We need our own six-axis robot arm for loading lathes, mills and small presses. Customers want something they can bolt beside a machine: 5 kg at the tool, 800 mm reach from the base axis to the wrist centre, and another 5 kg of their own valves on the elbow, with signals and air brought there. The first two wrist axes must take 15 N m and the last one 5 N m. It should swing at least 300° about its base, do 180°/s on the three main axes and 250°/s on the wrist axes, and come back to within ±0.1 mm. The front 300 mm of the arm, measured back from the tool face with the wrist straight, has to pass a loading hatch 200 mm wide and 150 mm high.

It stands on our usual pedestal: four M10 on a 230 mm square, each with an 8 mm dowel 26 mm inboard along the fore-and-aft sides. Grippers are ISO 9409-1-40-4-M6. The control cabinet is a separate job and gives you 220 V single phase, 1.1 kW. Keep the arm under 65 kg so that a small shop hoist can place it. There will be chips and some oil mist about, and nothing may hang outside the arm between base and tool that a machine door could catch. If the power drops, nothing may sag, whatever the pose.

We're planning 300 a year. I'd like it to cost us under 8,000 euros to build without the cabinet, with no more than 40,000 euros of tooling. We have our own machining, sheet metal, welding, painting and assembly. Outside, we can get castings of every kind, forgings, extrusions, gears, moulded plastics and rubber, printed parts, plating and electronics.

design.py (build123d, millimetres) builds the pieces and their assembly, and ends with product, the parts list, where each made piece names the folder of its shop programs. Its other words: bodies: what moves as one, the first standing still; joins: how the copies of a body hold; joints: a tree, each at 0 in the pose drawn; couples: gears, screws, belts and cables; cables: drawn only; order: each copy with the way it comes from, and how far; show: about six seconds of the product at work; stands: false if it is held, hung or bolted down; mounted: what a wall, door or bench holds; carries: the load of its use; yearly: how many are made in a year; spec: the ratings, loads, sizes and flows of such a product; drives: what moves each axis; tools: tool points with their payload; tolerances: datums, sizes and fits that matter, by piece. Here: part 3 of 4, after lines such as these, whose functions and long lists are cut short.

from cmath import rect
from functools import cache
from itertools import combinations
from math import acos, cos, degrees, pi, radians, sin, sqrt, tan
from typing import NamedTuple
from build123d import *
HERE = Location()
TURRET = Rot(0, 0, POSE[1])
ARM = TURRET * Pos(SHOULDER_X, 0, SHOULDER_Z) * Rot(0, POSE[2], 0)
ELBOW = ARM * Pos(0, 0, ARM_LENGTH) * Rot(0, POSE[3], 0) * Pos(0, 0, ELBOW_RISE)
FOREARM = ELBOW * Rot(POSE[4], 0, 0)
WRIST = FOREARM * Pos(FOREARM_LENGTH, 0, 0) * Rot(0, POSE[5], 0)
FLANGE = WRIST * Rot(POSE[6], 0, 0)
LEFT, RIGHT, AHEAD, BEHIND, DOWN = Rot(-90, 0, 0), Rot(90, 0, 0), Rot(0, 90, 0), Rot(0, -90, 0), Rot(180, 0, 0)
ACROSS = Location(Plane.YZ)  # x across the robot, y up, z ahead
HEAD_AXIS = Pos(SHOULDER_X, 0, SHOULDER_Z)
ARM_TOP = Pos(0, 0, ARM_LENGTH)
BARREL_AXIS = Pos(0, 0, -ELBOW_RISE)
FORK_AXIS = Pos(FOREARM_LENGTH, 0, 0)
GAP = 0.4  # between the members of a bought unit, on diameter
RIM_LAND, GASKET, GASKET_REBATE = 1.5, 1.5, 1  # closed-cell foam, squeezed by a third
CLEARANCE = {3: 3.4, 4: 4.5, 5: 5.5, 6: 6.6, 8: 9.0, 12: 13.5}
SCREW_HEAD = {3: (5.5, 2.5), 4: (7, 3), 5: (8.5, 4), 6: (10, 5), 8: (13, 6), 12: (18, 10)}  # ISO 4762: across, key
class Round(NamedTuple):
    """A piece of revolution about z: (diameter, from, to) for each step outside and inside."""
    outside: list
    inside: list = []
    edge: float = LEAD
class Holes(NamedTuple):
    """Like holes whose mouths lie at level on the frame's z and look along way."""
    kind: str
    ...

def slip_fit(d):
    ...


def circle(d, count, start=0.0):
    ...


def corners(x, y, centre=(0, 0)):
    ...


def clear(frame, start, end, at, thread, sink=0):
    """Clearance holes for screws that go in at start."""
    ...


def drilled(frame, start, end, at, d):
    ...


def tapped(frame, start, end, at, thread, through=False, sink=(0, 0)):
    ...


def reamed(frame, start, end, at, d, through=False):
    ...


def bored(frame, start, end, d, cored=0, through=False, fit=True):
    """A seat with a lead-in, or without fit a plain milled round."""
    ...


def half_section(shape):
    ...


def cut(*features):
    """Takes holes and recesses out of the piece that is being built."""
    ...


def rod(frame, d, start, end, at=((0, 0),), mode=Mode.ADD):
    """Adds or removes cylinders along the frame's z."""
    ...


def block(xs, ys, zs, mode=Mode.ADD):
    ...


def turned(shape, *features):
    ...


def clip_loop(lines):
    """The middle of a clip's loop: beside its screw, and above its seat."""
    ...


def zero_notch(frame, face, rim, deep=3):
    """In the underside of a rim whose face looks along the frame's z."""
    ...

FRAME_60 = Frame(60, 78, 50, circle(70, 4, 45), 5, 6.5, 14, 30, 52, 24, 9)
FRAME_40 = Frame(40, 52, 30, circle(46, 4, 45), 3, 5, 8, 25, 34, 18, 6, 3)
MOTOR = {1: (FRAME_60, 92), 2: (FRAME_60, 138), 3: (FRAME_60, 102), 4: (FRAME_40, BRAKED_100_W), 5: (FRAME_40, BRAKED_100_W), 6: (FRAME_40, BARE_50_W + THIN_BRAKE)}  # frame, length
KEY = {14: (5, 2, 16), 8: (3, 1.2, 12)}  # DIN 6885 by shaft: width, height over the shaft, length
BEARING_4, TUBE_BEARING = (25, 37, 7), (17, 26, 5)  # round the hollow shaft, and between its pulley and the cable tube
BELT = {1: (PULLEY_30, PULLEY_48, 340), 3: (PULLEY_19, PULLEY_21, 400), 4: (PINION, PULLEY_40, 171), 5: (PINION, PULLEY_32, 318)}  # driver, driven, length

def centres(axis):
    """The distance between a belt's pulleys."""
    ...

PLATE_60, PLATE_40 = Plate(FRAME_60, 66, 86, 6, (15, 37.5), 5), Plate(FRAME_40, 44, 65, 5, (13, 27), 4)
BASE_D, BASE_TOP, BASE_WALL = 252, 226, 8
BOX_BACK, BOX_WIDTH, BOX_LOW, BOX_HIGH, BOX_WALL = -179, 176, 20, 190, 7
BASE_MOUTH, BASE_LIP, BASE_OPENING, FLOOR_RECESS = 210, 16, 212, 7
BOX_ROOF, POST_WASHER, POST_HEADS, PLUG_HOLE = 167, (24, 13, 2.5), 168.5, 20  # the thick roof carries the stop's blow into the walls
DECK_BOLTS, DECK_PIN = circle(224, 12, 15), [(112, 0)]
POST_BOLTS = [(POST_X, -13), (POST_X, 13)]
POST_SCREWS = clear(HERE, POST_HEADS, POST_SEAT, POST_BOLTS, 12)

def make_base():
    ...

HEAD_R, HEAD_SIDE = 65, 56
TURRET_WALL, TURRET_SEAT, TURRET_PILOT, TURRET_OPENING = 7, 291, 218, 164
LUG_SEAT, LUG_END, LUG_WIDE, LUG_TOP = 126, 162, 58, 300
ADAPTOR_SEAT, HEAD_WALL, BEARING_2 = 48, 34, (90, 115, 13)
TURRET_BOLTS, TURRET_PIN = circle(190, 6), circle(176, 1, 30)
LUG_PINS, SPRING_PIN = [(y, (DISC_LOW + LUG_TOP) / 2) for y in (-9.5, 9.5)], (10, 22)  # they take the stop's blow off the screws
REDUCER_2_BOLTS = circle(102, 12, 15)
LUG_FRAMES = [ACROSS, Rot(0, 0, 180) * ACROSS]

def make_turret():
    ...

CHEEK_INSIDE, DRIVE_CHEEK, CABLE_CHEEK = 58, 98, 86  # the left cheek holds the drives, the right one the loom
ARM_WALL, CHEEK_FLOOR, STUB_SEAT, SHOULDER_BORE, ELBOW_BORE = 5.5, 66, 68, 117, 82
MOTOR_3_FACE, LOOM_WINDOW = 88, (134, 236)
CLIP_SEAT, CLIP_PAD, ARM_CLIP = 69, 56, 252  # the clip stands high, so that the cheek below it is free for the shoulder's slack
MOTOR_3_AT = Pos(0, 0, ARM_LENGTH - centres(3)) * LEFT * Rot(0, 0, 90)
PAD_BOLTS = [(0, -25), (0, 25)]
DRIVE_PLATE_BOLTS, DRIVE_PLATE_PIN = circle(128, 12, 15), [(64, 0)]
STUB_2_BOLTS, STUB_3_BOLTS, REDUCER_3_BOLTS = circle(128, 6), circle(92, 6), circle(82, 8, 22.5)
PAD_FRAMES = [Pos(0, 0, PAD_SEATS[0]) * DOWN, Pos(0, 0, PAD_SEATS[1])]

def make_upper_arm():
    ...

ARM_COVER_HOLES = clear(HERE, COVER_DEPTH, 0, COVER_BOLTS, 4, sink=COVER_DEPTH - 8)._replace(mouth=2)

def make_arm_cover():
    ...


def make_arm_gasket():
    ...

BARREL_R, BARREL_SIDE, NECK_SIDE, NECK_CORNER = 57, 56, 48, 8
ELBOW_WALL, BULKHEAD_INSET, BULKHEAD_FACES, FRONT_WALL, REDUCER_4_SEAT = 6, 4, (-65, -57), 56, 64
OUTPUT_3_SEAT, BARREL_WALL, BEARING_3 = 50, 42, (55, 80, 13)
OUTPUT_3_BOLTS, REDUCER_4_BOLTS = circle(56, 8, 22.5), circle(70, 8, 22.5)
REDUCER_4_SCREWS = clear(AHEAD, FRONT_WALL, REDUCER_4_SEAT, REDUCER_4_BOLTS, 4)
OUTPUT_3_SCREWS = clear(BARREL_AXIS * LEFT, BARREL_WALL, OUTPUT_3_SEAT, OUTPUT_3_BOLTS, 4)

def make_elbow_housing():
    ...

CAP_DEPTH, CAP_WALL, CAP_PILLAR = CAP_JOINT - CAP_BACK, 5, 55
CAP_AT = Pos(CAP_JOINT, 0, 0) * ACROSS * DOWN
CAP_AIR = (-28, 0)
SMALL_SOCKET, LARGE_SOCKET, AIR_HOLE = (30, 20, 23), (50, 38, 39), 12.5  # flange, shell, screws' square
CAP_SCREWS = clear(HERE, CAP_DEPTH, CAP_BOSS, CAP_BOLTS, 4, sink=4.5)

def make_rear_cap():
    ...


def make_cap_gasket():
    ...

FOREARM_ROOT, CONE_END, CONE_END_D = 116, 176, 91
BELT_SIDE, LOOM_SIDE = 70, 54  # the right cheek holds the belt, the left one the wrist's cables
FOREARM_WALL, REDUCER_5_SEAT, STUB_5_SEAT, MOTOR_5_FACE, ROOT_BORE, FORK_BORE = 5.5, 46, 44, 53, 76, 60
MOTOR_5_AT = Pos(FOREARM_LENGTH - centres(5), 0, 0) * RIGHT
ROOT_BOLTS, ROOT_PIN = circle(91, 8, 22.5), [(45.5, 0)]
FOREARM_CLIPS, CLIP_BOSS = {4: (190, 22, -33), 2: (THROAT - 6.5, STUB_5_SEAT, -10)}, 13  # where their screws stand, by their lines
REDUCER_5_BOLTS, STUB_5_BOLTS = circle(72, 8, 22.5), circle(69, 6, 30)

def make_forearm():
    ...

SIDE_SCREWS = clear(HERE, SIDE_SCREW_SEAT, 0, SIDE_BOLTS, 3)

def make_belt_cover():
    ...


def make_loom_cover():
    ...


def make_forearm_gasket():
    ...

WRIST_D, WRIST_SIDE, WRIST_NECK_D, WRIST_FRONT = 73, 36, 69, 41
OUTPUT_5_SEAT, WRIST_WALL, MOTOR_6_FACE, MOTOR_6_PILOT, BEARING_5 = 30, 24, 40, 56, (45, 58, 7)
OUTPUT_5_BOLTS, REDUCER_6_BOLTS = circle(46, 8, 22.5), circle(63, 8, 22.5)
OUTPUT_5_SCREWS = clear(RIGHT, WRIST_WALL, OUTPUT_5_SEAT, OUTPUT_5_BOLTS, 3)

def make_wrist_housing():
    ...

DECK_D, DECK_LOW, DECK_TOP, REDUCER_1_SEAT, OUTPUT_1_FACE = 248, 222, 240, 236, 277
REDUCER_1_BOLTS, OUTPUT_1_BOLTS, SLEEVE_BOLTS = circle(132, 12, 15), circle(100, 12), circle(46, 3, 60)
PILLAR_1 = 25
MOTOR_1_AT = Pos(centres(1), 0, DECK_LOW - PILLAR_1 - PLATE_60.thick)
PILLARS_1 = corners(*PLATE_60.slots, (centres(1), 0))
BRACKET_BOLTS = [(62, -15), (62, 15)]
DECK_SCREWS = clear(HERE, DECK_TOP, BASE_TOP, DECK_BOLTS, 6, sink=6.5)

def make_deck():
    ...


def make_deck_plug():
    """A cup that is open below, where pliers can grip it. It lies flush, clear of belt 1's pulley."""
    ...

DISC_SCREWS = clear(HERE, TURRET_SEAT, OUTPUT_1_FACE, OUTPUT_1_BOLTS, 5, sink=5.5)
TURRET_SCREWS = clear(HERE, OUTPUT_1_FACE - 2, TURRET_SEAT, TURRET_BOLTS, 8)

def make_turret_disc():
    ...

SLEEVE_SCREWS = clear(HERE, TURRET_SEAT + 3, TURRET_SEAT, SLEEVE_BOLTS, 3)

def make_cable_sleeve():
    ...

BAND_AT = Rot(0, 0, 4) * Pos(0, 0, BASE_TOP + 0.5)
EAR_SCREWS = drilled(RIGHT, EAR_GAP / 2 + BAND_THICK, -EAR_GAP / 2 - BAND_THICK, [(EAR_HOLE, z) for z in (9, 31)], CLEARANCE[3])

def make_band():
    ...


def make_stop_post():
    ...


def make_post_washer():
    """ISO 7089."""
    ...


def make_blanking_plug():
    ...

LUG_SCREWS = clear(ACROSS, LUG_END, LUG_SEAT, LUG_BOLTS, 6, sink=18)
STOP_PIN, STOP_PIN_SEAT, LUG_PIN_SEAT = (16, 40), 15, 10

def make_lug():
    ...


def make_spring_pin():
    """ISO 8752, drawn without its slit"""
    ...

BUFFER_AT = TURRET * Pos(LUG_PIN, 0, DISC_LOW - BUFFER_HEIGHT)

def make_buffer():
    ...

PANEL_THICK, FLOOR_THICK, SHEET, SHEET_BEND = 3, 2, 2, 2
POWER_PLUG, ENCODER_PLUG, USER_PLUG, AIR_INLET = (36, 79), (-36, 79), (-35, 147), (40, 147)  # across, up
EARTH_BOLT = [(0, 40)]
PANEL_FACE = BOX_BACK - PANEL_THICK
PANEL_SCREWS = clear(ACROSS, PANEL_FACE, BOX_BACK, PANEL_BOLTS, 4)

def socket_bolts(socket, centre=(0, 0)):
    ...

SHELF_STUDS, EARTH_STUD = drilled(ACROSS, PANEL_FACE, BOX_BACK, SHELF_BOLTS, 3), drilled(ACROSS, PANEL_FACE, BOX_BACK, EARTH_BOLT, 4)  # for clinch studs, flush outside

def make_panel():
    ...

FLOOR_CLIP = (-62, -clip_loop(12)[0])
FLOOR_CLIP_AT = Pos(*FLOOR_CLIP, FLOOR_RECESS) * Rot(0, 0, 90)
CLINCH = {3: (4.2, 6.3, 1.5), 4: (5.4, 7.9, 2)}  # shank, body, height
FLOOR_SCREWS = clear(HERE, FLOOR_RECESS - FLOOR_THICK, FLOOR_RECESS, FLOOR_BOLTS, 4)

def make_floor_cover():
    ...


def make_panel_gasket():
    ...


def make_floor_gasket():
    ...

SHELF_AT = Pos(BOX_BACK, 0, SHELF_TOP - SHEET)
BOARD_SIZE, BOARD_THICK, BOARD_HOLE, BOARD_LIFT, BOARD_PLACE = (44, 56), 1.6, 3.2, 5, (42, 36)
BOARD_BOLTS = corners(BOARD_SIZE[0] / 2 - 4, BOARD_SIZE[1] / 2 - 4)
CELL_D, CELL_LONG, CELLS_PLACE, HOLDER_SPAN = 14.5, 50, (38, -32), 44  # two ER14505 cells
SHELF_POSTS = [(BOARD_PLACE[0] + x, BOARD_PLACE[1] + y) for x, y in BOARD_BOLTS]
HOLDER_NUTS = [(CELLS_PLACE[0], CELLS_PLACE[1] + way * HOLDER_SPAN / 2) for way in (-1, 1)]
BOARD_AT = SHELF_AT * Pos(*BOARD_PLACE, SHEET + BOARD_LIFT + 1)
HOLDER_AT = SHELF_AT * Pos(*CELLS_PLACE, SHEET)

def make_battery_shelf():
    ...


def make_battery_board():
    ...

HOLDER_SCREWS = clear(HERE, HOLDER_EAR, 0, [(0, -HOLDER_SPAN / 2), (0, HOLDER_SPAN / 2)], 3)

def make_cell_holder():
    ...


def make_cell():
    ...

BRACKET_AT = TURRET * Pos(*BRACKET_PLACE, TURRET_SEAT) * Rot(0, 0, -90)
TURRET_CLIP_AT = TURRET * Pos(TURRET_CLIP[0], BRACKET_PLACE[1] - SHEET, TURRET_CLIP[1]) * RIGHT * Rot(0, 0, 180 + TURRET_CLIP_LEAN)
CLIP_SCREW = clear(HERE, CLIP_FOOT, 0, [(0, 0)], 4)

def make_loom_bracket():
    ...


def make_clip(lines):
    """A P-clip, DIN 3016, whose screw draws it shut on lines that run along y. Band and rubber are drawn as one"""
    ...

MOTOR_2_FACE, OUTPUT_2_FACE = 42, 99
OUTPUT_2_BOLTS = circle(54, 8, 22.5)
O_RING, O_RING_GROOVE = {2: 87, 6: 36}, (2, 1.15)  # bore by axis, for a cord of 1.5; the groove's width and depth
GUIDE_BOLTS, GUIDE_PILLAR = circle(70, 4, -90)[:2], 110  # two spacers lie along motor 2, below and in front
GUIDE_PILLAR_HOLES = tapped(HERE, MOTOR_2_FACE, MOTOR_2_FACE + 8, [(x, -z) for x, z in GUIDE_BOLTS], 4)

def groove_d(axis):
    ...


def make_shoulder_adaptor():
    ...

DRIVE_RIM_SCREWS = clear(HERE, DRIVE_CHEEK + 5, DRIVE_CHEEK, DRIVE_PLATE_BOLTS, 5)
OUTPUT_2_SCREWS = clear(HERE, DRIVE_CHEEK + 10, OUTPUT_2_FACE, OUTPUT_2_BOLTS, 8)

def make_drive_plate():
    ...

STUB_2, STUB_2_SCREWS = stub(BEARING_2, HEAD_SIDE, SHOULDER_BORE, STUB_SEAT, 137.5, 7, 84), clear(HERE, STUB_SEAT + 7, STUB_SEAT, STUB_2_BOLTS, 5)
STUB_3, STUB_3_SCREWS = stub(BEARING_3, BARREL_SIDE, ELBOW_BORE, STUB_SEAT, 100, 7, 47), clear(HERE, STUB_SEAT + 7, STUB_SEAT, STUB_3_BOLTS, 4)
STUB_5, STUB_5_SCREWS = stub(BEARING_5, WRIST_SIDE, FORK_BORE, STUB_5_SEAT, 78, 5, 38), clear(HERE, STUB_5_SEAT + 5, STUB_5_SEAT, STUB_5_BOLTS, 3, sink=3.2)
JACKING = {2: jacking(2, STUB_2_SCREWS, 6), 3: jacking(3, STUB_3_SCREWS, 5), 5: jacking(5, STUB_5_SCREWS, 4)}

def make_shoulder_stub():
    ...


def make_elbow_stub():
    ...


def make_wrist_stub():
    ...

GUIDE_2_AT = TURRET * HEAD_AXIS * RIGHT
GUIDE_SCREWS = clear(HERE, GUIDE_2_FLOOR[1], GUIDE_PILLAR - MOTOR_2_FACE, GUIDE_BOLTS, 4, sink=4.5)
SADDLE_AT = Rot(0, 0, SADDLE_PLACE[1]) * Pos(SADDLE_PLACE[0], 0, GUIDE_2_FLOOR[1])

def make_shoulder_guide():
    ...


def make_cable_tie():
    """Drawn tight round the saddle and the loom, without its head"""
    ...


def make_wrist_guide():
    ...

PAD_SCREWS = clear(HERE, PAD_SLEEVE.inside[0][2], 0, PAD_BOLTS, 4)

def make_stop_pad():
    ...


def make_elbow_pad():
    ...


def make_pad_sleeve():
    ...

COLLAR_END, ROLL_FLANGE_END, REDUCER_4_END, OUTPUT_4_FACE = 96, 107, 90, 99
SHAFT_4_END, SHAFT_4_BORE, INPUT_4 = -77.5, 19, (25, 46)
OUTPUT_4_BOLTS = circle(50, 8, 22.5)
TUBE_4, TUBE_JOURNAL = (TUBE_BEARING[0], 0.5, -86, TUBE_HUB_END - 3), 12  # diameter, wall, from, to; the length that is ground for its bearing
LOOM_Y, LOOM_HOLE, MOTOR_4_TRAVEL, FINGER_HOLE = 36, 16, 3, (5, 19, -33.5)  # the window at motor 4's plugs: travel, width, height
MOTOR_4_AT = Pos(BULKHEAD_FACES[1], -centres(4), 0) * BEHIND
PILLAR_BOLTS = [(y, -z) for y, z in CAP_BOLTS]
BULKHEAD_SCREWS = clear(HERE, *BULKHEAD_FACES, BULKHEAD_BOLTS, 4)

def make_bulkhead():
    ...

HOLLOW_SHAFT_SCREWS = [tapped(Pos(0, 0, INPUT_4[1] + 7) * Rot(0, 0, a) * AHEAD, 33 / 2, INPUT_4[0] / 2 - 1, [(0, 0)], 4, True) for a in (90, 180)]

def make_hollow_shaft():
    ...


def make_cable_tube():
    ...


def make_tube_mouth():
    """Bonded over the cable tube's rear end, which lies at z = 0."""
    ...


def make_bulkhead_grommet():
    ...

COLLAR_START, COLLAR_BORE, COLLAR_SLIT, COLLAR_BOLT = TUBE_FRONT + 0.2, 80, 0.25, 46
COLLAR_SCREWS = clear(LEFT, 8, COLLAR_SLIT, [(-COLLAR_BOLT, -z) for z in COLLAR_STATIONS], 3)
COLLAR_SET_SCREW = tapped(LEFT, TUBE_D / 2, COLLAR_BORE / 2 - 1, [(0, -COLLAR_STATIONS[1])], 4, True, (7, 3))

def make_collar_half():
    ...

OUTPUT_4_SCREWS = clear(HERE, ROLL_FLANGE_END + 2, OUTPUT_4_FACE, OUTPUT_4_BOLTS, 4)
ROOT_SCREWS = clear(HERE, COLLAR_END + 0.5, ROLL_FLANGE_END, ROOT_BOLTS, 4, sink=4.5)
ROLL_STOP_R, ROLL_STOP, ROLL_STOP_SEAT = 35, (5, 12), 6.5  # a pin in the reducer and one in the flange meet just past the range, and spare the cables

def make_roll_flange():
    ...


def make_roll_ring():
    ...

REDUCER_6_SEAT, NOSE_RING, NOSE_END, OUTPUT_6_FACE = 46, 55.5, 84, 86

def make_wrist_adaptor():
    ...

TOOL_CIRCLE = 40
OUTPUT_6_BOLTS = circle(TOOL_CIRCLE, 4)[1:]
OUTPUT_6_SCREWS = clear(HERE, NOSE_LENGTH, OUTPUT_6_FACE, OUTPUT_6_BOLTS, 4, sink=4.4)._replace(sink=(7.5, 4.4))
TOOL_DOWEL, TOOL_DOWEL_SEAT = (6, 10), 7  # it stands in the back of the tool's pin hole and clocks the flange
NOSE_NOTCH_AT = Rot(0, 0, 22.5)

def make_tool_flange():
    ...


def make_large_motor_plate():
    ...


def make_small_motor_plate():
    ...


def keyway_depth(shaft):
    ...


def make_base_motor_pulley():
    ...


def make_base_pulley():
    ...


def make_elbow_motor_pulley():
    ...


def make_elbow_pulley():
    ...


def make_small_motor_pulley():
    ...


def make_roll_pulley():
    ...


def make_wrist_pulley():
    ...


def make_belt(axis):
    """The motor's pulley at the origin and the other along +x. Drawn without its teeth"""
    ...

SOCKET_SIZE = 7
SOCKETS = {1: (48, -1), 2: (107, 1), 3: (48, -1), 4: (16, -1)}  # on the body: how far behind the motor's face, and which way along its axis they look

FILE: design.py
def motor_sockets(axis):
    """Where the power and the encoder cable plug in, and the way that they leave. Those of motors 5 and 6 stand out from the cap."""
    frame, length = MOTOR[axis]
    if axis in SOCKETS:
        return [((frame.side / 2 + SOCKET_SIZE / 2, y, -SOCKETS[axis][0]), (0, 0, SOCKETS[axis][1])) for y in (-4.5, 4.5)]
    ahead = frame.cap_length if axis == 6 else SOCKET_SIZE  # motor 6's lie at the cap's root, under the bore of the wrist's guide
    return [((frame.side / 2 + 1, y, ahead - length), (1, 0, 0)) for y in (-4.5, 4.5)]


def rotor_shape(axis, gap=0.0):
    frame, length = MOTOR[axis]
    body = length - frame.cap_length
    return Round([(frame.shaft + gap, 4 - length - gap, 4 - body - gap), (frame.side * 0.55 + gap, 4 - body - gap, gap - 10), (frame.shaft + gap, gap - 10, frame.shaft_length)], edge=0)


def make_motor(axis):
    frame, length = MOTOR[axis]
    body = length - frame.cap_length
    with BuildPart() as motor:
        with BuildSketch():
            Rectangle(frame.side, frame.side)
            Circle(frame.across_corners / 2, mode=Mode.INTERSECT)
        extrude(amount=-body)
        with BuildSketch(Plane.XY.offset(-frame.flange)):
            with Locations(*[(x * 1.1, y * 1.1) for x, y in frame.bolts]):
                Circle(SCREW_HEAD[frame.thread][0] / 2 + frame.side / 13)
        extrude(amount=-body, mode=Mode.SUBTRACT)
        rod(HERE, frame.cap, -length, -body)
        if frame.cap_edge:
            fillet(motor.edges().group_by(Axis.Z)[0], frame.cap_edge)
        rod(HERE, slip_fit(frame.spigot), 0, 2.5)
        for (x, y, z), way in motor_sockets(axis):
            with Locations((x - way[0] * SOCKET_SIZE / 2, y, z - way[2] * SOCKET_SIZE / 2)):
                Box(SOCKET_SIZE, SOCKET_SIZE, SOCKET_SIZE)
        revolve(half_section(rotor_shape(axis, GAP)), Axis.Z, mode=Mode.SUBTRACT)
        cut(motor_screws(axis))
    return motor.part


def motor_screws(axis):
    frame = MOTOR[axis][0]
    return clear(HERE, -frame.flange, 0, frame.bolts, frame.thread)


def add_key(shaft, end):
    wide, high, long = KEY[shaft]
    with BuildSketch(Plane.YZ) as key:
        with Locations((0, end - 2.5 - long / 2)):
            SlotOverall(long, slip_fit(wide), rotation=90)
    extrude(key.sketch, amount=shaft / 2 + high)


def shaft_end(axis):
    frame = MOTOR[axis][0]
    return tapped(HERE, frame.shaft_length, frame.shaft_length - 2.5 * frame.thread, [(0, 0)], frame.thread)


def make_rotor(axis):
    frame = MOTOR[axis][0]
    with BuildPart() as rotor:
        revolve(half_section(rotor_shape(axis)), Axis.Z)
        add_key(frame.shaft, frame.shaft_length)
        cut(shaft_end(axis))
    return rotor.part


class Reducer(NamedTuple):
    """A strain wave unit in its joint's coordinates: housing, output and wave generator, with the holes of the first two."""
    housing: Round
    housing_holes: Holes
    output: Round
    output_holes: Holes
    generator: Round


# The units have their size's diameters; bolt circles and input shafts are those of units made to order for a robot, not of one catalogue
WAVE_2_END, WAVE_6_END = MOTOR_2_FACE + FRAME_60.shaft_length, MOTOR_6_FACE + FRAME_40.shaft_length
REDUCER = {
    1: Reducer(Round([(142, REDUCER_1_SEAT, 262)], [(45 + GAP, REDUCER_1_SEAT, 244), (115 + GAP, 244, 262)]), clear(HERE, 262, REDUCER_1_SEAT, REDUCER_1_BOLTS, 5),
               Round([(115, 244 + GAP, OUTPUT_1_FACE)], [(80, 244 + GAP, 266), (37, 266, OUTPUT_1_FACE)]), tapped(HERE, OUTPUT_1_FACE, OUTPUT_1_FACE - 13, OUTPUT_1_BOLTS, 5),
               Round([(45, 208, 246), (80 - GAP, 246, 266 - GAP)], [(37, 208, 266 - GAP)])),
    2: Reducer(Round([(112, HEAD_SIDE, 76), (90, 76, 95.5)], [(84, HEAD_SIDE, 76), (70 + GAP, 76, 95.5)]), clear(HERE, 76, HEAD_SIDE, REDUCER_2_BOLTS, 5),
               Round([(84 - GAP, 59, 76 - GAP), (70, 76 - GAP, OUTPUT_2_FACE)], [(80, 59, 74.5), (20, 74.5, 84), (0, 84, OUTPUT_2_FACE)]), tapped(HERE, OUTPUT_2_FACE, OUTPUT_2_FACE - 18, OUTPUT_2_BOLTS, 8),
               Round([(22, 52, 60), (80 - GAP, 60, WAVE_2_END + 2)], [(FRAME_60.shaft, 52, WAVE_2_END), (CLEARANCE[5], WAVE_2_END, WAVE_2_END + 2)], 0)),
    3: Reducer(Round([(90, STUB_SEAT, 94)], [(70 + GAP, STUB_SEAT, 74), (14 + GAP, 74, 94)]), clear(HERE, 94, STUB_SEAT, REDUCER_3_BOLTS, 4),
               Round([(70, OUTPUT_3_SEAT, 74 - GAP)], [(0, OUTPUT_3_SEAT, 59.5), (48, 59.5, 74 - GAP)]), tapped(HERE, OUTPUT_3_SEAT, OUTPUT_3_SEAT + 10, OUTPUT_3_BOLTS, 4),
               Round([(48 - GAP, 60, 72), (14, 72, 118)])),
    4: Reducer(Round([(80, REDUCER_4_SEAT, REDUCER_4_END)], [(25 + GAP, REDUCER_4_SEAT, 78), (60 + GAP, 78, REDUCER_4_END)]), tapped(HERE, REDUCER_4_SEAT, REDUCER_4_SEAT + 10, REDUCER_4_BOLTS, 4),
               Round([(60, 78 + GAP, OUTPUT_4_FACE)], [(43, 78 + GAP, 90), (19, 90, OUTPUT_4_FACE)]), tapped(HERE, OUTPUT_4_FACE, OUTPUT_4_FACE - 11.5, OUTPUT_4_BOLTS, 4),
               Round([(INPUT_4[0], INPUT_4[1], 79), (43 - GAP, 79, 90 - GAP)], [(19, INPUT_4[1], 90 - GAP)])),
    5: Reducer(Round([(80, REDUCER_5_SEAT, 58)], [(60 + GAP, REDUCER_5_SEAT, 50), (8 + GAP, 50, 58)]), clear(HERE, 58, REDUCER_5_SEAT, REDUCER_5_BOLTS, 3),
               Round([(60, OUTPUT_5_SEAT, 50 - GAP)], [(0, OUTPUT_5_SEAT, 36), (40, 36, 50 - GAP)]), tapped(HERE, OUTPUT_5_SEAT, OUTPUT_5_SEAT + 8, OUTPUT_5_BOLTS, 3),
               Round([(40 - GAP, 37, 49), (8, 49, 78)])),
    6: Reducer(Round([(73, REDUCER_6_SEAT, NOSE_RING), (56, NOSE_RING, NOSE_END)], [(34, REDUCER_6_SEAT, 70), (48 + GAP, 70, NOSE_END)]), clear(HERE, NOSE_RING, REDUCER_6_SEAT, REDUCER_6_BOLTS, 3, sink=3.2),
               Round([(34 - GAP, 50, 70 + GAP), (48, 70 + GAP, OUTPUT_6_FACE)], [(31, 50, 69), (10, 69, 72), (0, 72, OUTPUT_6_FACE)]), tapped(HERE, OUTPUT_6_FACE, OUTPUT_6_FACE - 9, OUTPUT_6_BOLTS, 4),
               Round([(31 - GAP, 49, WAVE_6_END + 2)], [(FRAME_40.shaft, 49, WAVE_6_END), (CLEARANCE[3], WAVE_6_END, WAVE_6_END + 2)], 0)),
}


ELBOW_CLIP, ELBOW_PILLAR = (-13, 8), 20  # the clip's spacer in the output of axis 3, behind the axis and above it
ELBOW_PILLAR_HOLE = tapped(HERE, OUTPUT_3_SEAT, OUTPUT_3_SEAT + 7, [(ELBOW_CLIP[0], -ELBOW_CLIP[1])], 4)
HOUSING_FEATURES = {
    4: [reamed(HERE, REDUCER_4_END, REDUCER_4_END - ROLL_STOP_SEAT - 0.5, [(ROLL_STOP_R, 0)], ROLL_STOP[0])],
    6: [zero_notch(NOSE_NOTCH_AT, NOSE_END, 28), drilled(HERE, NOSE_RING, NOSE_RING - 4, circle(63, 8), 3)._replace(through=False)],
}
OUTPUT_FEATURES = {
    3: [ELBOW_PILLAR_HOLE],
    6: [bored(HERE, OUTPUT_6_FACE, OUTPUT_6_FACE - 2.5, 20), reamed(HERE, OUTPUT_6_FACE, OUTPUT_6_FACE - TOOL_DOWEL_SEAT - 0.5, circle(TOOL_CIRCLE, 1), TOOL_DOWEL[0])],
}


def make_reducer(axis):
    return turned(REDUCER[axis].housing, REDUCER[axis].housing_holes, *HOUSING_FEATURES.get(axis, []))


def make_output(axis):
    return turned(REDUCER[axis].output, REDUCER[axis].output_holes, *OUTPUT_FEATURES.get(axis, []))


def make_generator(axis):
    shape = REDUCER[axis].generator
    with BuildPart() as generator:
        revolve(half_section(shape), Axis.Z)
        if axis in (3, 5):
            add_key(shape.outside[-1][0], shape.outside[-1][2])
        if axis in (2, 6):
            shaft, start, end = shape.inside[0]
            block((0, keyway_depth(shaft)), (-KEY[shaft][0] / 2, KEY[shaft][0] / 2), (start, end), Mode.SUBTRACT)
    return generator.part


# ---------------------------------------------------------------- bought plugs, bearings and fasteners


def socket_screws(socket):
    return clear(HERE, 2, 0, socket_bolts(socket), 3)


# The keys' angles. The power and the encoder connector differ in these and in their gender, so that neither plug enters the other's socket
POWER_KEYS, ENCODER_KEYS, USER_KEYS, KEY_SIZE = (0, 80), (0, 155), (0,), (3, 2.5, 6)


def shell_keys(socket, angles, play, mode):
    with Locations(*[Rot(0, 0, angle) * Pos(socket[1] / 2 - 4, 0, 16) for angle in angles]):
        Box(*(size + play for size in KEY_SIZE), align=(Align.CENTER, Align.CENTER, Align.MAX), mode=mode)


def make_socket(socket, keys):
    """A square-flanged receptacle on z = 0; its solder cups lie behind the panel."""
    flange, shell, _ = socket
    with BuildPart() as piece:
        with BuildSketch():
            RectangleRounded(flange, flange, 3)
        extrude(amount=2)
        rod(HERE, shell, -12, 16)
        shell_keys(socket, keys, 0.3, Mode.SUBTRACT)
        cut(socket_screws(socket))
    return piece.part


# Plugs: coupling nut (diameter, from, to), barrel's end, cone's end (diameter, z), cable clamp (diameter, from, to), cable (diameter, end)
LARGE_PLUG = ((52, 8, 25), 40, (31, 75), (37, 77, 86), (22, 123))
SMALL_PLUG = ((26, 6, 19), 25, (15, 44), (19, 45, 52), (12, 70))


def make_plug(plug, socket, keys):
    (nut, start, nut_end), barrel, (neck, cone), (clamp, clamp_start, clamp_end), (cable, end) = plug
    with BuildPart() as piece:
        with BuildSketch(Plane.XZ):
            Polygon((0, 16), (socket[1] / 2, 16), (socket[1] / 2, start), (nut / 2, start), (nut / 2, nut_end), (nut / 2 - 1, nut_end), (nut / 2 - 1, barrel), (neck / 2, cone), (neck / 2, clamp_start),
                    (clamp / 2, clamp_start), (clamp / 2, clamp_end), (cable / 2, clamp_end), (cable / 2, end), (cable / 2 - 2, end), (cable / 2 - 2, clamp_end), (0, clamp_end), align=None)
        revolve(axis=Axis.Z)
        with BuildSketch(Plane.XY.offset(start + 1)):
            with PolarLocations(nut / 2 + 0.2, 24):
                Circle(nut / 52)
        extrude(amount=nut_end - start - 2, mode=Mode.SUBTRACT)
        block((-clamp / 2 - 1, clamp / 2 + 1), (-clamp / 8, clamp / 8), (clamp_start + 1, clamp_end - 1))
        shell_keys(socket, keys, 0, Mode.ADD)
    return piece.part


def hexagon(across, start, end, mode=Mode.ADD):
    with BuildSketch(Plane.XY.offset(start)) as flats:
        RegularPolygon(across / 2, 6, major_radius=False)
    extrude(flats.sketch, amount=end - start, mode=mode)


AIR_BACK = -16
RELEASE_RING = Round([(9, 9, 11), (7, 11, 14), (13, 14, 17)], [(4.2, 9, 17)], 0)


def make_air_fitting():
    """A push-in bulkhead union for 4 mm hose, with an M12 x 1 shank."""
    with BuildPart() as fitting:
        hexagon(16, 0, 5)
        rod(HERE, 14, 5, 14)
        rod(HERE, 12, AIR_BACK, 0)
        rod(HERE, 4, AIR_BACK, 14, mode=Mode.SUBTRACT)
        revolve(half_section(Round(RELEASE_RING.outside, edge=0)), Axis.Z, mode=Mode.SUBTRACT)
    return fitting.part


def make_release_ring():
    return turned(RELEASE_RING)


def make_ring(bearing, outer):
    """One ring of a sealed ball bearing, standing on z = 0."""
    bore, outside, wide = bearing
    thick = (outside - bore) * 0.32
    inner_d, outer_d = (bore + thick + GAP / 2, outside) if outer else (bore, bore + thick)
    with BuildPart() as ring:
        revolve(half_section(Round([(outer_d, 0, wide)], [(inner_d, 0, wide)], 0.3)), Axis.Z)
    return ring.part


def make_o_ring(axis):
    with BuildPart() as ring:
        Torus(groove_d(axis) / 2, 0.75)
    return ring.part


@cache
def make_screw(thread, length):
    """ISO 4762."""
    head, key = SCREW_HEAD[thread]
    tip = min(0.12 * thread, 0.6)
    with BuildPart() as screw:
        with BuildSketch(Plane.XZ):
            Polygon((0, -length), (thread / 2 - tip, -length), (thread / 2, tip - length), (thread / 2, 0), (head / 2, 0), (head / 2, 0.9 * thread), (0.45 * head, thread), (0, thread), align=None)
        revolve(axis=Axis.Z)
        hexagon(key, 0.45 * thread, thread, Mode.SUBTRACT)
    return screw.part


@cache
def make_set_screw(thread, length):
    """ISO 4026."""
    tip = 0.12 * thread
    with BuildPart() as screw:
        with BuildSketch(Plane.XZ):
            Polygon((0, -length), (thread / 2 - tip, -length), (thread / 2, tip - length), (thread / 2, 0), (0, 0), align=None)
        revolve(axis=Axis.Z)
        hexagon(thread / 2, -0.39 * length, 0, Mode.SUBTRACT)
    return screw.part


SQUARE_NUT, TOOTHED_WASHER, EARTH_LUG = (5.5, 5.5, 1.8), 0.5, 1


def make_nut(thread, across, high):
    with BuildPart() as nut:
        hexagon(across, 0, high)
        rod(HERE, thread, 0, high, mode=Mode.SUBTRACT)
    return nut.part


def make_lock_nut(thread, across, high):
    """ISO 10511."""
    with BuildPart() as nut:
        hexagon(across, 0, 0.6 * high)
        rod(HERE, 0.95 * across, 0, high)
        rod(HERE, thread, 0, high, mode=Mode.SUBTRACT)
    return nut.part

def make_square_nut():
    """DIN 562 M3."""
    with BuildPart() as nut:
        Box(*SQUARE_NUT, align=(Align.CENTER, Align.CENTER, Align.MIN))
        rod(HERE, 3, 0, SQUARE_NUT[2], mode=Mode.SUBTRACT)
    return nut.part


def make_toothed_washer():
    """DIN 6798 A4.3, drawn flat"""
    return turned(Round([(8, 0, TOOTHED_WASHER)], [(4.3, 0, TOOTHED_WASHER)], 0))


def make_stud(thread, length):
    """A clinch stud, drawn without its flush head"""
    return turned(Round([(thread, 0, length)], edge=0))


def make_clinch_nut(thread):
    shank, body, high = CLINCH[thread]
    return turned(Round([(shank, -0.9, 0), (body, 0, high)], [(thread, -0.9, high)], 0))


def make_standoff():
    return turned(Round([(CLINCH[3][0], 0, SHEET + BOARD_LIFT + 1)], [(3, 0, SHEET + BOARD_LIFT + 1)], 0))


def pillar_thread(thread, length):
    return tapped(HERE, length, length - 2.6 * thread, [(0, 0)], thread)


def make_pillar(thread, length):
    """A hexagon spacer with a stud below and a thread above."""
    with BuildPart() as pillar:
        hexagon(thread + 3, 0, length)
        rod(HERE, thread, -1.5 * thread, 0)
        cut(pillar_thread(thread, length))
    return pillar.part


def make_dowel(d, length):
    return turned(Round([(d, 0, length)], edge=min(d / 10, 0.8)))


def make_diamond_pin():
    """Its tip bears only along y, so that it clocks the flange and leaves the centring to the spigot."""
    d, length = TOOL_DOWEL
    with BuildPart() as pin:
        revolve(half_section(Round([(d, 0, TOOL_DOWEL_SEAT), (slip_fit(d), TOOL_DOWEL_SEAT, length)])), Axis.Z)
        with BuildSketch(Plane.XY.offset(TOOL_DOWEL_SEAT)):
            Circle(d)
            Polygon((0.4 * d, 0), (0, 0.7 * d), (-0.4 * d, 0), (0, -0.7 * d), align=None, mode=Mode.SUBTRACT)
        extrude(amount=length, mode=Mode.SUBTRACT)
    return pin.part


def make_earth_lug():
    with BuildPart() as lug:
        with BuildSketch():
            Circle(4.5)
            Rectangle(5, 14, align=(Align.CENTER, Align.MIN))
            Circle(2.15, mode=Mode.SUBTRACT)
        extrude(amount=EARTH_LUG)
        block((-2.5, 2.5), (8, 14), (0, 4))
    return lug.part


# ---------------------------------------------------------------- where the drives stand

# Each joint's frame, z along its axis, on the link before it and on the link that it moves
FIXED = {1: HERE, 2: TURRET * HEAD_AXIS * LEFT, 3: ARM * ARM_TOP * LEFT, 4: ELBOW * AHEAD, 5: FOREARM * FORK_AXIS * RIGHT, 6: WRIST * AHEAD}
MOVED = {1: TURRET, 2: ARM * LEFT, 3: ELBOW * BARREL_AXIS * LEFT, 4: FOREARM * AHEAD, 5: WRIST * RIGHT, 6: FLANGE * AHEAD}
LINKS = ["base", "turret", "upper arm", "elbow", "forearm", "wrist", "flange"]

# Each motor's face, its sockets toward +x
MOTOR_AT = {1: MOTOR_1_AT * Rot(0, 0, 90), 2: FIXED[2] * Pos(0, 0, MOTOR_2_FACE) * Rot(0, 0, -90), 3: ARM * MOTOR_3_AT * Pos(0, 0, MOTOR_3_FACE),
            4: ELBOW * MOTOR_4_AT * Rot(0, 0, 180), 5: FOREARM * MOTOR_5_AT * Pos(0, 0, MOTOR_5_FACE) * Rot(0, 0, 180), 6: FIXED[6] * Pos(0, 0, MOTOR_6_FACE) * Rot(0, 0, 90)}
PLATE_AT = {1: MOTOR_1_AT, 3: MOTOR_AT[3], 5: MOTOR_AT[5]}
BELT_TURN = {1: 90, 3: 180, 4: -90, 5: 180}  # from the motor's x to the driven pulley
DRIVEN_TURN = {4: -90}  # the roll pulley is fitted with both set screws turned away from the motor's pulley


def driver_at(axis):
    return MOTOR_AT[axis] * Pos(0, 0, MOTOR[axis][0].hub_gap)


def belt_at(axis):
    return driver_at(axis) * Pos(0, 0, sum(BELT[axis][0].face) / 2) * Rot(0, 0, BELT_TURN[axis])


def driven_at(axis):
    pulley = BELT[axis][1]
    return belt_at(axis) * Pos(centres(axis), 0, 0) * (HERE if pulley.outer_flange else DOWN) * Pos(0, 0, -sum(pulley.face) / 2) * Rot(0, 0, DRIVEN_TURN.get(axis, 0))


def generator_at(axis):
    """The wave generator, turned so that its key meets the pulley's or the motor's keyway."""
    mate = driven_at(axis) if axis in BELT else MOTOR_AT[axis]
    key = Plane(FIXED[axis]).to_local_coords(Plane(mate).x_dir + Plane(FIXED[axis]).origin)
    return FIXED[axis] * Rot(0, 0, Vector(1, 0).get_signed_angle(key, Vector(0, 0, 1)))


SUPPORT = {2: (TURRET * HEAD_AXIS * RIGHT, BEARING_2, HEAD_SIDE), 3: (ELBOW * BARREL_AXIS * RIGHT, BEARING_3, BARREL_SIDE),
           4: (ELBOW * AHEAD, BEARING_4, BULKHEAD_FACES[1]), 5: (WRIST * LEFT, BEARING_5, WRIST_SIDE)}  # frame, sizes, outer face


def bearing_at(axis):
    frame, bearing, face = SUPPORT[axis]
    return frame * Pos(0, 0, face - bearing[2])


def on_panel(place):
    return ACROSS * Pos(*place, PANEL_FACE) * DOWN


CAP_FACE = ELBOW * CAP_AT * Pos(0, 0, CAP_DEPTH)
LARGE_SOCKETS_AT = [on_panel(POWER_PLUG), on_panel(ENCODER_PLUG)]
SMALL_SOCKETS_AT = [on_panel(USER_PLUG), CAP_FACE]
AIR_AT = [on_panel(AIR_INLET), CAP_FACE * Pos(*CAP_AIR)]
AIR_NUTS_AT = [at * Pos(0, 0, -wall) * DOWN for at, wall in zip(AIR_AT, (PANEL_THICK, CAP_WALL))]
EARTH_AT = ACROSS * Pos(*EARTH_BOLT[0], BOX_BACK)
ARM_COVERS_AT = [ARM * RIGHT * Pos(0, 0, CABLE_CHEEK), ARM * LEFT * Rot(0, 0, 180) * Pos(0, 0, DRIVE_CHEEK)]
BELT_COVER_AT, LOOM_COVER_AT = FOREARM * RIGHT * Pos(0, 0, BELT_SIDE), FOREARM * LEFT * Pos(0, 0, LOOM_SIDE)
ARM_CLIP_AT = ARM * Pos(0, 0, ARM_CLIP) * RIGHT * Pos(-clip_loop(10)[0], 0, CLIP_SEAT)
ELBOW_PILLAR_AT = MOVED[3] * ELBOW_PILLAR_HOLE.places()[0]
ELBOW_CLIP_AT = ELBOW_PILLAR_AT * Pos(0, 0, ELBOW_PILLAR)
FOREARM_CLIPS_AT = {lines: FOREARM * Pos(*at) * LEFT * Rot(0, 0, turn) for (lines, at), turn in zip(FOREARM_CLIPS.items(), (-90, 90))}
GUIDE_PILLARS_AT = [FIXED[2] * place for place in GUIDE_PILLAR_HOLES.places()]
TUBE_BEARING_AT = FIXED[4] * Pos(0, 0, SHAFT_4_END - 0.5 - TUBE_BEARING[2])
COLLARS_AT = [FIXED[4], FIXED[4] * Rot(0, 0, 180)]
LUGS_AT = [TURRET, TURRET * Rot(0, 0, 180)]
CAP_PILLARS_AT = [ELBOW * ACROSS * Pos(y, z, BULKHEAD_FACES[0]) * DOWN for y, z in PILLAR_BOLTS]


class Fastening(NamedTuple):
    """Like screws: the body that they ride on, their size, and where their heads bear."""
    body: str
    thread: int
    length: float
    places: list


def through(body, frames, holes, length):
    thread = next(t for t, d in CLEARANCE.items() if d == holes.d)
    return Fastening(body, thread, length, [frame * place for frame in frames for place in holes.places(holes.sink[1])])


def in_slots(body, frame, plate, length):
    return through(body, [frame], clear(HERE, plate.thick, 0, corners(*plate.slots), plate.thread), length)


def on_shaft(body, frame, holes, shaft, length):
    return Fastening(body, holes[0].d, length, [frame * h.places(h.level - shaft / 2 - length)[0] for h in holes])


SCREWS = {
    "Deck screw": through("base", [HERE], DECK_SCREWS, 20),
    "Reducer 1 screw": through("base", [FIXED[1]], REDUCER[1].housing_holes, 35),
    "Motor 1 screw": through("base", [MOTOR_AT[1]], motor_screws(1), 12),
    "Plate 1 screw": through("base", [PLATE_AT[1]], clear(HERE, 0, PLATE_60.thick, corners(*PLATE_60.slots), 5), 16),
    "Post screw": through("base", [Pos(0, 0, -POST_WASHER[2])], POST_SCREWS, 40),
    "Band screw, thread lock": through("base", [BAND_AT], EAR_SCREWS, 8),
    "Panel screw, thread lock": through("base", [HERE], PANEL_SCREWS, 12),
    "Floor screw, thread lock": through("base", [HERE], FLOOR_SCREWS, 12),
    "Floor clamp screw, thread lock": through("base", [FLOOR_CLIP_AT], CLIP_SCREW, 6),
    "Large socket screw, thread lock": through("base", LARGE_SOCKETS_AT, socket_screws(LARGE_SOCKET), 5),
    "User socket screw, thread lock": through("base", SMALL_SOCKETS_AT[:1], socket_screws(SMALL_SOCKET), 5),
    "Board screw, thread lock": through("base", [BOARD_AT], clear(HERE, BOARD_THICK, 0, BOARD_BOLTS, 3), 8),
    "Holder screw, thread lock": through("base", [HOLDER_AT], HOLDER_SCREWS, 8),
    "Disc screw": through("turret", [TURRET], DISC_SCREWS, 20),
    "Turret screw": through("turret", [TURRET], TURRET_SCREWS, 30),
    "Sleeve screw, thread lock": through("turret", [TURRET], SLEEVE_SCREWS, 8),
    "Bracket screw, thread lock": through("turret", [TURRET], clear(HERE, TURRET_SEAT + SHEET, TURRET_SEAT, BRACKET_BOLTS, 4), 10),
    "Turret clamp screw, thread lock": through("turret", [TURRET_CLIP_AT], CLIP_SCREW, 8),
    "Lug screw": through("turret", LUGS_AT, LUG_SCREWS, 30),
    "Guide screw, thread lock": through("turret", [GUIDE_2_AT], GUIDE_SCREWS, 16),
    "Motor 2 screw": through("turret", [MOTOR_AT[2]], motor_screws(2), 16),
    "Reducer 2 screw": through("turret", [FIXED[2]], REDUCER[2].housing_holes, 40),
    "Generator 2 screw, thread lock": Fastening("rotor 2", 5, 12, [FIXED[2] * Pos(0, 0, WAVE_2_END + 2)]),
    "Output 2 screw": through("upper arm", [MOVED[2]], OUTPUT_2_SCREWS, 25),
    "Drive plate screw": through("upper arm", [MOVED[2]], DRIVE_RIM_SCREWS, 16),
    "Shoulder stub screw": through("upper arm", [ARM * RIGHT], STUB_2_SCREWS, 16),
    "Elbow stub screw": through("upper arm", [ARM * ARM_TOP * RIGHT], STUB_3_SCREWS, 16),
    "Reducer 3 screw": through("upper arm", [FIXED[3]], REDUCER[3].housing_holes, 35),
    "Motor 3 screw": through("upper arm", [MOTOR_AT[3]], motor_screws(3), 12),
    "Plate 3 screw": in_slots("upper arm", PLATE_AT[3], PLATE_60, 16),
    "Pad screw, thread lock": through("upper arm", [ARM * frame for frame in PAD_FRAMES], PAD_SCREWS, 12),
    "Arm clamp screw, thread lock": through("upper arm", [ARM_CLIP_AT], CLIP_SCREW, 10),
    "Arm cover screw": through("upper arm", ARM_COVERS_AT, ARM_COVER_HOLES, 16),
    "Output 3 screw": through("elbow", [ELBOW], OUTPUT_3_SCREWS, 16),
    "Elbow clamp screw, thread lock": through("elbow", [ELBOW_CLIP_AT], CLIP_SCREW, 8),
    "Reducer 4 screw": through("elbow", [ELBOW], REDUCER_4_SCREWS, 16),
    "Bulkhead screw": through("elbow", [ELBOW * ACROSS], BULKHEAD_SCREWS, 16),
    "Motor 4 screw, thread lock": through("elbow", [MOTOR_AT[4]], clear(HERE, BULKHEAD_FACES[1] - BULKHEAD_FACES[0], 0, FRAME_40.bolts, 3), 16),  # set from behind; the motor's body holds their square nuts
    "Collar screw": through("elbow", COLLARS_AT, COLLAR_SCREWS, 16),
    "Rear cap screw": through("elbow", [ELBOW * CAP_AT], CAP_SCREWS, 12),
    "Tool socket screw, thread lock": through("elbow", SMALL_SOCKETS_AT[1:], socket_screws(SMALL_SOCKET), 8),
    "Output 4 screw": through("forearm", [MOVED[4]], OUTPUT_4_SCREWS, 20),
    "Root screw": through("forearm", [MOVED[4]], ROOT_SCREWS, 25),
    "Reducer 5 screw": through("forearm", [FIXED[5]], REDUCER[5].housing_holes, 20),
    "Motor 5 screw": through("forearm", [MOTOR_AT[5]], motor_screws(5), 10),
    "Plate 5 screw": in_slots("forearm", PLATE_AT[5], PLATE_40, 12),
    "Wrist stub screw, thread lock": through("forearm", [FOREARM * FORK_AXIS * LEFT], STUB_5_SCREWS, 8),
    "Forearm clamp screw, thread lock": through("forearm", FOREARM_CLIPS_AT.values(), CLIP_SCREW, 8),
    "Side cover screw": through("forearm", [BELT_COVER_AT, LOOM_COVER_AT], SIDE_SCREWS, 10),
    "Output 5 screw": through("wrist", [WRIST], OUTPUT_5_SCREWS, 12),
    "Motor 6 screw": through("wrist", [MOTOR_AT[6]], motor_screws(6), 10),
    "Reducer 6 screw": through("wrist", [FIXED[6]], REDUCER[6].housing_holes, 20),
    "Generator 6 screw, thread lock": Fastening("rotor 6", 3, 8, [FIXED[6] * Pos(0, 0, WAVE_6_END + 2)]),
    "Tool flange screw": through("flange", [MOVED[6]], OUTPUT_6_SCREWS, 12),
}
SET_SCREWS = {
    **{f"Driver {n} set screw, thread lock": on_shaft(f"rotor {n}", driver_at(n), p.set_screws, p.bore, p.screw + 1) for n, (p, _, _) in BELT.items()},
    **{f"Driven {n} set screw, thread lock": on_shaft(f"input {n}", driven_at(n), p.set_screws, p.bore, p.screw + 1) for n, (_, p, _) in BELT.items()},
    # these close the zero pins' holes, flush in the stubs' jacking threads
    **{f"Zero {n} set screw, thread lock": Fastening(body, JACKING[n].d, length, [frame * JACKING[n].places()[0]])
       for n, body, length, frame in ((2, "upper arm", 6, ARM * RIGHT), (3, "upper arm", 6, ARM * ARM_TOP * RIGHT), (5, "forearm", 4, FOREARM * FORK_AXIS * LEFT))},
    "Shaft set screw, thread lock": on_shaft("input 4", FIXED[4], HOLLOW_SHAFT_SCREWS, INPUT_4[0], 4),
    "Collar set screw, thread lock": Fastening("elbow", 4, 8, [on_shaft("elbow", at, [COLLAR_SET_SCREW], COLLAR_BORE, 8).places[0] for at in COLLARS_AT]),
}


def screws(name):
    fastening = SCREWS.get(name) or SET_SCREWS[name]
    shape = (make_screw if name in SCREWS else make_set_screw)(fastening.thread, fastening.length)
    return copies(shape, fastening.places)


def copies(shape, places):
    return [place * shape for place in places]


if __name__ == "__main__":
    assembly = Compound(children=[
        make_base(),  # Base-1
        make_deck(),  # Deck-1
        *copies(make_deck_plug(), [Pos(*at, DECK_LOW) for at in TURRET_BOLTS]),  # Deck plug
        Pos(*DECK_PIN[0], BASE_TOP - 7.5) * make_dowel(6, 16),  # Deck dowel-1
        BAND_AT * make_band(),  # Band-1
        *copies(make_nut(3, 5.5, 2.4), [BAND_AT * place * DOWN for place in EAR_SCREWS.places(EAR_SCREWS.depth)]),  # Band nut
        make_stop_post(),  # Stop post-1
        *copies(make_post_washer(), POST_SCREWS.places()),  # Post washer
        *copies(make_blanking_plug(), [Pos(*at, BOX_LOW) for at in POST_BOLTS]),  # Blanking plug
        make_floor_gasket(),  # Floor gasket-1
        make_floor_cover(),  # Floor cover-1
        Pos(*FLOOR_CLIP, FLOOR_RECESS - FLOOR_THICK) * DOWN * make_clinch_nut(4),  # Floor clinch nut-1
        make_panel_gasket(),  # Panel gasket-1
        make_panel(),  # Panel-1
        EARTH_AT * Pos(0, 0, -PANEL_THICK) * make_stud(4, 12),  # Earth stud-1
        EARTH_AT * make_toothed_washer(),  # Earth toothed washer-1
        EARTH_AT * Pos(0, 0, TOOTHED_WASHER) * make_earth_lug(),  # Earth lug-1
        EARTH_AT * Pos(0, 0, TOOTHED_WASHER + EARTH_LUG) * make_lock_nut(4, 7, 5),  # Earth nut-1
        *copies(make_stud(3, 10), [place * DOWN for place in SHELF_STUDS.places()]),  # Shelf stud
        *copies(make_lock_nut(3, 5.5, 4), [place * DOWN for place in SHELF_STUDS.places(PANEL_THICK + SHEET)]),  # Shelf nut
        LARGE_SOCKETS_AT[0] * make_socket(LARGE_SOCKET, POWER_KEYS),  # Large socket-1
        LARGE_SOCKETS_AT[0] * make_plug(LARGE_PLUG, LARGE_SOCKET, POWER_KEYS),  # Large plug-1
        LARGE_SOCKETS_AT[1] * make_socket(LARGE_SOCKET, ENCODER_KEYS),  # Encoder socket-1
        LARGE_SOCKETS_AT[1] * make_plug(LARGE_PLUG, LARGE_SOCKET, ENCODER_KEYS),  # Encoder plug-1
        *copies(make_socket(SMALL_SOCKET, USER_KEYS), SMALL_SOCKETS_AT),  # Small socket
        *copies(make_plug(SMALL_PLUG, SMALL_SOCKET, USER_KEYS), SMALL_SOCKETS_AT),  # Small plug
        *copies(make_air_fitting(), AIR_AT),  # Air fitting
        *copies(make_release_ring(), AIR_AT),  # Release ring
        *copies(make_nut(12, 18, 6), AIR_NUTS_AT),  # Air fitting nut
        SHELF_AT * make_battery_shelf(),  # Battery shelf-1
        *copies(make_standoff(), [SHELF_AT * Pos(*at) for at in SHELF_POSTS]),  # Board standoff
        *copies(make_clinch_nut(3), [SHELF_AT * Pos(*at) * DOWN for at in HOLDER_NUTS]),  # Shelf clinch nut
        BOARD_AT * make_battery_board(),  # Battery board-1
        *copies(make_cell(), [HOLDER_AT * Pos(-CELL_LONG / 2, way * CELL_D / 2, CELL_D / 2) * AHEAD for way in (-1, 1)]),  # Encoder cell
        HOLDER_AT * make_cell_holder(),  # Cell holder-1
        *copies(make_clip(12), [FLOOR_CLIP_AT, TURRET_CLIP_AT]),  # Trunk clip
        ARM_CLIP_AT * make_clip(10),  # Shoulder clip-1
        ELBOW_CLIP_AT * make_clip(8),  # Elbow clip-1
        FOREARM_CLIPS_AT[4] * make_clip(4),  # Forearm clip-1
        FOREARM_CLIPS_AT[2] * make_clip(2),  # Wrist clip-1
        *copies(make_pillar(5, PILLAR_1), [Pos(*at, DECK_LOW) * DOWN for at in PILLARS_1]),  # Motor pillar
        *copies(make_large_motor_plate(), [PLATE_AT[1], PLATE_AT[3]]),  # Large motor plate
        MOTOR_AT[1] * make_motor(1),  # Motor 1-1
        MOTOR_AT[1] * make_rotor(1),  # Rotor 1-1
        driver_at(1) * make_base_motor_pulley(),  # Base motor pulley-1
        belt_at(1) * make_belt(1),  # Belt 1-1
        driven_at(1) * make_base_pulley(),  # Base pulley-1
        FIXED[1] * make_reducer(1),  # Reducer 1-1
        generator_at(1) * make_generator(1),  # Wave generator 1-1
        MOVED[1] * make_output(1),  # Reducer output 1-1
        TURRET * make_turret_disc(),  # Turret disc-1
        TURRET * Pos(*TURRET_PIN[0], TURRET_SEAT - 7.5) * make_dowel(6, 16),  # Turret dowel-1
        TURRET * make_cable_sleeve(),  # Cable sleeve-1
        BRACKET_AT * make_loom_bracket(),  # Loom bracket-1
        TURRET_CLIP_AT * Pos(0, 0, -SHEET) * DOWN * make_clinch_nut(4),  # Bracket clinch nut-1
        TURRET * make_turret(),  # Turret-1
        *copies(make_lug(), LUGS_AT),  # Lug
        *copies(make_spring_pin(), [TURRET * frame * Pos(*at, LUG_SEAT - 12.5) for frame in LUG_FRAMES for at in LUG_PINS]),  # Lug pin
        BUFFER_AT * make_dowel(*STOP_PIN),  # Stop pin-1
        BUFFER_AT * make_buffer(),  # Buffer-1
        FIXED[2] * make_shoulder_adaptor(),  # Shoulder adaptor-1
        FIXED[2] * Pos(0, 0, HEAD_SIDE - O_RING_GROOVE[1] / 2) * make_o_ring(2),  # Shoulder O-ring-1
        MOTOR_AT[2] * make_motor(2),  # Motor 2-1
        MOTOR_AT[2] * make_rotor(2),  # Rotor 2-1
        FIXED[2] * make_reducer(2),  # Reducer 2-1
        generator_at(2) * make_generator(2),  # Wave generator 2-1
        MOVED[2] * make_output(2),  # Reducer output 2-1
        MOVED[2] * make_drive_plate(),  # Drive plate-1
        MOVED[2] * Pos(*DRIVE_PLATE_PIN[0], DRIVE_CHEEK - 9) * make_dowel(5, 14),  # Drive plate dowel-1
        bearing_at(2) * make_ring(BEARING_2, True),  # Shoulder bearing outer ring-1
        bearing_at(2) * make_ring(BEARING_2, False),  # Shoulder bearing inner ring-1
        ARM * RIGHT * make_shoulder_stub(),  # Shoulder stub-1
        *copies(make_pillar(4, GUIDE_PILLAR), GUIDE_PILLARS_AT),  # Guide pillar
        GUIDE_2_AT * make_shoulder_guide(),  # Shoulder guide-1
        GUIDE_2_AT * SADDLE_AT * make_cable_tie(),  # Cable tie-1
        ARM * make_upper_arm(),  # Upper arm-1
        ARM * PAD_FRAMES[0] * make_stop_pad(),  # Stop pad-1
        ARM * PAD_FRAMES[1] * make_elbow_pad(),  # Elbow pad-1
        *copies(make_pad_sleeve(), [ARM * frame * Pos(*at) for frame in PAD_FRAMES for at in PAD_BOLTS]),  # Pad sleeve
        *copies(make_arm_gasket(), ARM_COVERS_AT),  # Arm gasket
        *copies(make_arm_cover(), ARM_COVERS_AT),  # Arm cover
        MOTOR_AT[3] * make_motor(3),  # Motor 3-1
        MOTOR_AT[3] * make_rotor(3),  # Rotor 3-1
        driver_at(3) * make_elbow_motor_pulley(),  # Elbow motor pulley-1
        belt_at(3) * make_belt(3),  # Belt 3-1
        driven_at(3) * make_elbow_pulley(),  # Elbow pulley-1
        FIXED[3] * make_reducer(3),  # Reducer 3-1
        generator_at(3) * make_generator(3),  # Wave generator 3-1
        MOVED[3] * make_output(3),  # Reducer output 3-1
        bearing_at(3) * make_ring(BEARING_3, True),  # Elbow bearing outer ring-1
        bearing_at(3) * make_ring(BEARING_3, False),  # Elbow bearing inner ring-1
        ARM * ARM_TOP * RIGHT * make_elbow_stub(),  # Elbow stub-1
        ELBOW * make_elbow_housing(),  # Elbow housing-1
        ELBOW_PILLAR_AT * make_pillar(4, ELBOW_PILLAR),  # Clip pillar-1
        ELBOW * ACROSS * make_bulkhead(),  # Bulkhead-1
        ELBOW * ACROSS * Pos(LOOM_Y, 0) * make_bulkhead_grommet(),  # Bulkhead grommet-1
        *copies(make_pillar(4, CAP_PILLAR), CAP_PILLARS_AT),  # Cap pillar
        ELBOW * CAP_AT * make_cap_gasket(),  # Cap gasket-1
        ELBOW * CAP_AT * make_rear_cap(),  # Rear cap-1
        MOTOR_AT[4] * make_motor(4),  # Motor 4-1
        MOTOR_AT[4] * make_rotor(4),  # Rotor 4-1
        *copies(make_square_nut(), [MOTOR_AT[4] * Pos(*at, -FRAME_40.flange) * Rot(0, 0, 45) * DOWN for at in FRAME_40.bolts]),  # Motor 4 nut
        *copies(make_small_motor_pulley(), [driver_at(4), driver_at(5)]),  # Small motor pulley
        belt_at(4) * make_belt(4),  # Belt 4-1
        driven_at(4) * make_roll_pulley(),  # Roll pulley-1
        bearing_at(4) * make_ring(BEARING_4, True),  # Shaft bearing outer ring-1
        bearing_at(4) * make_ring(BEARING_4, False),  # Shaft bearing inner ring-1
        TUBE_BEARING_AT * make_ring(TUBE_BEARING, True),  # Tube bearing outer ring-1
        TUBE_BEARING_AT * make_ring(TUBE_BEARING, False),  # Tube bearing inner ring-1
        FIXED[4] * make_hollow_shaft(),  # Hollow shaft-1
        FIXED[4] * make_reducer(4),  # Reducer 4-1
        generator_at(4) * make_generator(4),  # Wave generator 4-1
        MOVED[4] * make_output(4),  # Reducer output 4-1
        *copies(make_collar_half(), COLLARS_AT),  # Collar half
        MOVED[4] * make_roll_flange(),  # Roll flange-1
        MOVED[4] * make_cable_tube(),  # Cable tube-1
        MOVED[4] * Pos(0, 0, TUBE_4[2]) * DOWN * make_tube_mouth(),  # Tube mouth-1
        FIXED[4] * Pos(ROLL_STOP_R, 0, REDUCER_4_END - ROLL_STOP_SEAT) * make_dowel(*ROLL_STOP),  # Roll stop pin-1
        MOVED[4] * Pos(-ROLL_STOP_R, 0, COLLAR_END + 0.5 + ROLL_STOP_SEAT) * DOWN * make_dowel(*ROLL_STOP),  # Roll stop pin-2
        MOVED[4] * make_roll_ring(),  # Roll ring-1
        MOVED[4] * Pos(*ROOT_PIN[0], FOREARM_ROOT - 17) * make_dowel(4, 24),  # Root dowel-1
        FOREARM * make_forearm(),  # Forearm-1

        *copies(make_forearm_gasket(), [BELT_COVER_AT, FOREARM * RIGHT * Pos(0, 0, -LOOM_SIDE - GASKET)]),  # Forearm gasket
        BELT_COVER_AT * make_belt_cover(),  # Belt cover-1
        LOOM_COVER_AT * make_loom_cover(),  # Loom cover-1
        PLATE_AT[5] * make_small_motor_plate(),  # Small motor plate-1
        MOTOR_AT[5] * make_motor(5),  # Motor 5-1
        MOTOR_AT[5] * make_rotor(5),  # Rotor 5-1
        belt_at(5) * make_belt(5),  # Belt 5-1
        driven_at(5) * make_wrist_pulley(),  # Wrist pulley-1
        FIXED[5] * make_reducer(5),  # Reducer 5-1
        generator_at(5) * make_generator(5),  # Wave generator 5-1
        MOVED[5] * make_output(5),  # Reducer output 5-1
        bearing_at(5) * make_ring(BEARING_5, True),  # Wrist bearing outer ring-1
        bearing_at(5) * make_ring(BEARING_5, False),  # Wrist bearing inner ring-1
        FOREARM * FORK_AXIS * LEFT * make_wrist_stub(),  # Wrist stub-1
        WRIST * make_wrist_housing(),  # Wrist housing-1
        WRIST * LEFT * make_wrist_guide(),  # Wrist guide-1
        FIXED[6] * make_wrist_adaptor(),  # Wrist adaptor-1
        FIXED[6] * Pos(0, 0, REDUCER_6_SEAT - O_RING_GROOVE[1] / 2) * make_o_ring(6),  # Wrist O-ring-1
        MOTOR_AT[6] * make_motor(6),  # Motor 6-1
        MOTOR_AT[6] * make_rotor(6),  # Rotor 6-1
        FIXED[6] * make_reducer(6),  # Reducer 6-1
        generator_at(6) * make_generator(6),  # Wave generator 6-1
        MOVED[6] * make_output(6),  # Reducer output 6-1
        MOVED[6] * make_tool_flange(),  # Tool flange-1
        MOVED[6] * Pos(TOOL_CIRCLE / 2, 0, OUTPUT_6_FACE - TOOL_DOWEL_SEAT) * make_diamond_pin(),  # Flange dowel-1
        *screws("Deck screw"),  # Deck screw
        *screws("Reducer 1 screw"),  # Reducer 1 screw
        *screws("Motor 1 screw"),  # Motor 1 screw
        *screws("Plate 1 screw"),  # Plate 1 screw
        *screws("Post screw"),  # Post screw
        *screws("Band screw, thread lock"),  # Band screw, thread lock
        *screws("Panel screw, thread lock"),  # Panel screw, thread lock
        *screws("Floor screw, thread lock"),  # Floor screw, thread lock
        *screws("Floor clamp screw, thread lock"),  # Floor clamp screw, thread lock
        *screws("Large socket screw, thread lock"),  # Large socket screw, thread lock
        *screws("User socket screw, thread lock"),  # User socket screw, thread lock
        *screws("Board screw, thread lock"),  # Board screw, thread lock
        *screws("Holder screw, thread lock"),  # Holder screw, thread lock
        *screws("Disc screw"),  # Disc screw
        *screws("Turret screw"),  # Turret screw
        *screws("Sleeve screw, thread lock"),  # Sleeve screw, thread lock
        *screws("Bracket screw, thread lock"),  # Bracket screw, thread lock
        *screws("Turret clamp screw, thread lock"),  # Turret clamp screw, thread lock
        *screws("Lug screw"),  # Lug screw
        *screws("Guide screw, thread lock"),  # Guide screw, thread lock
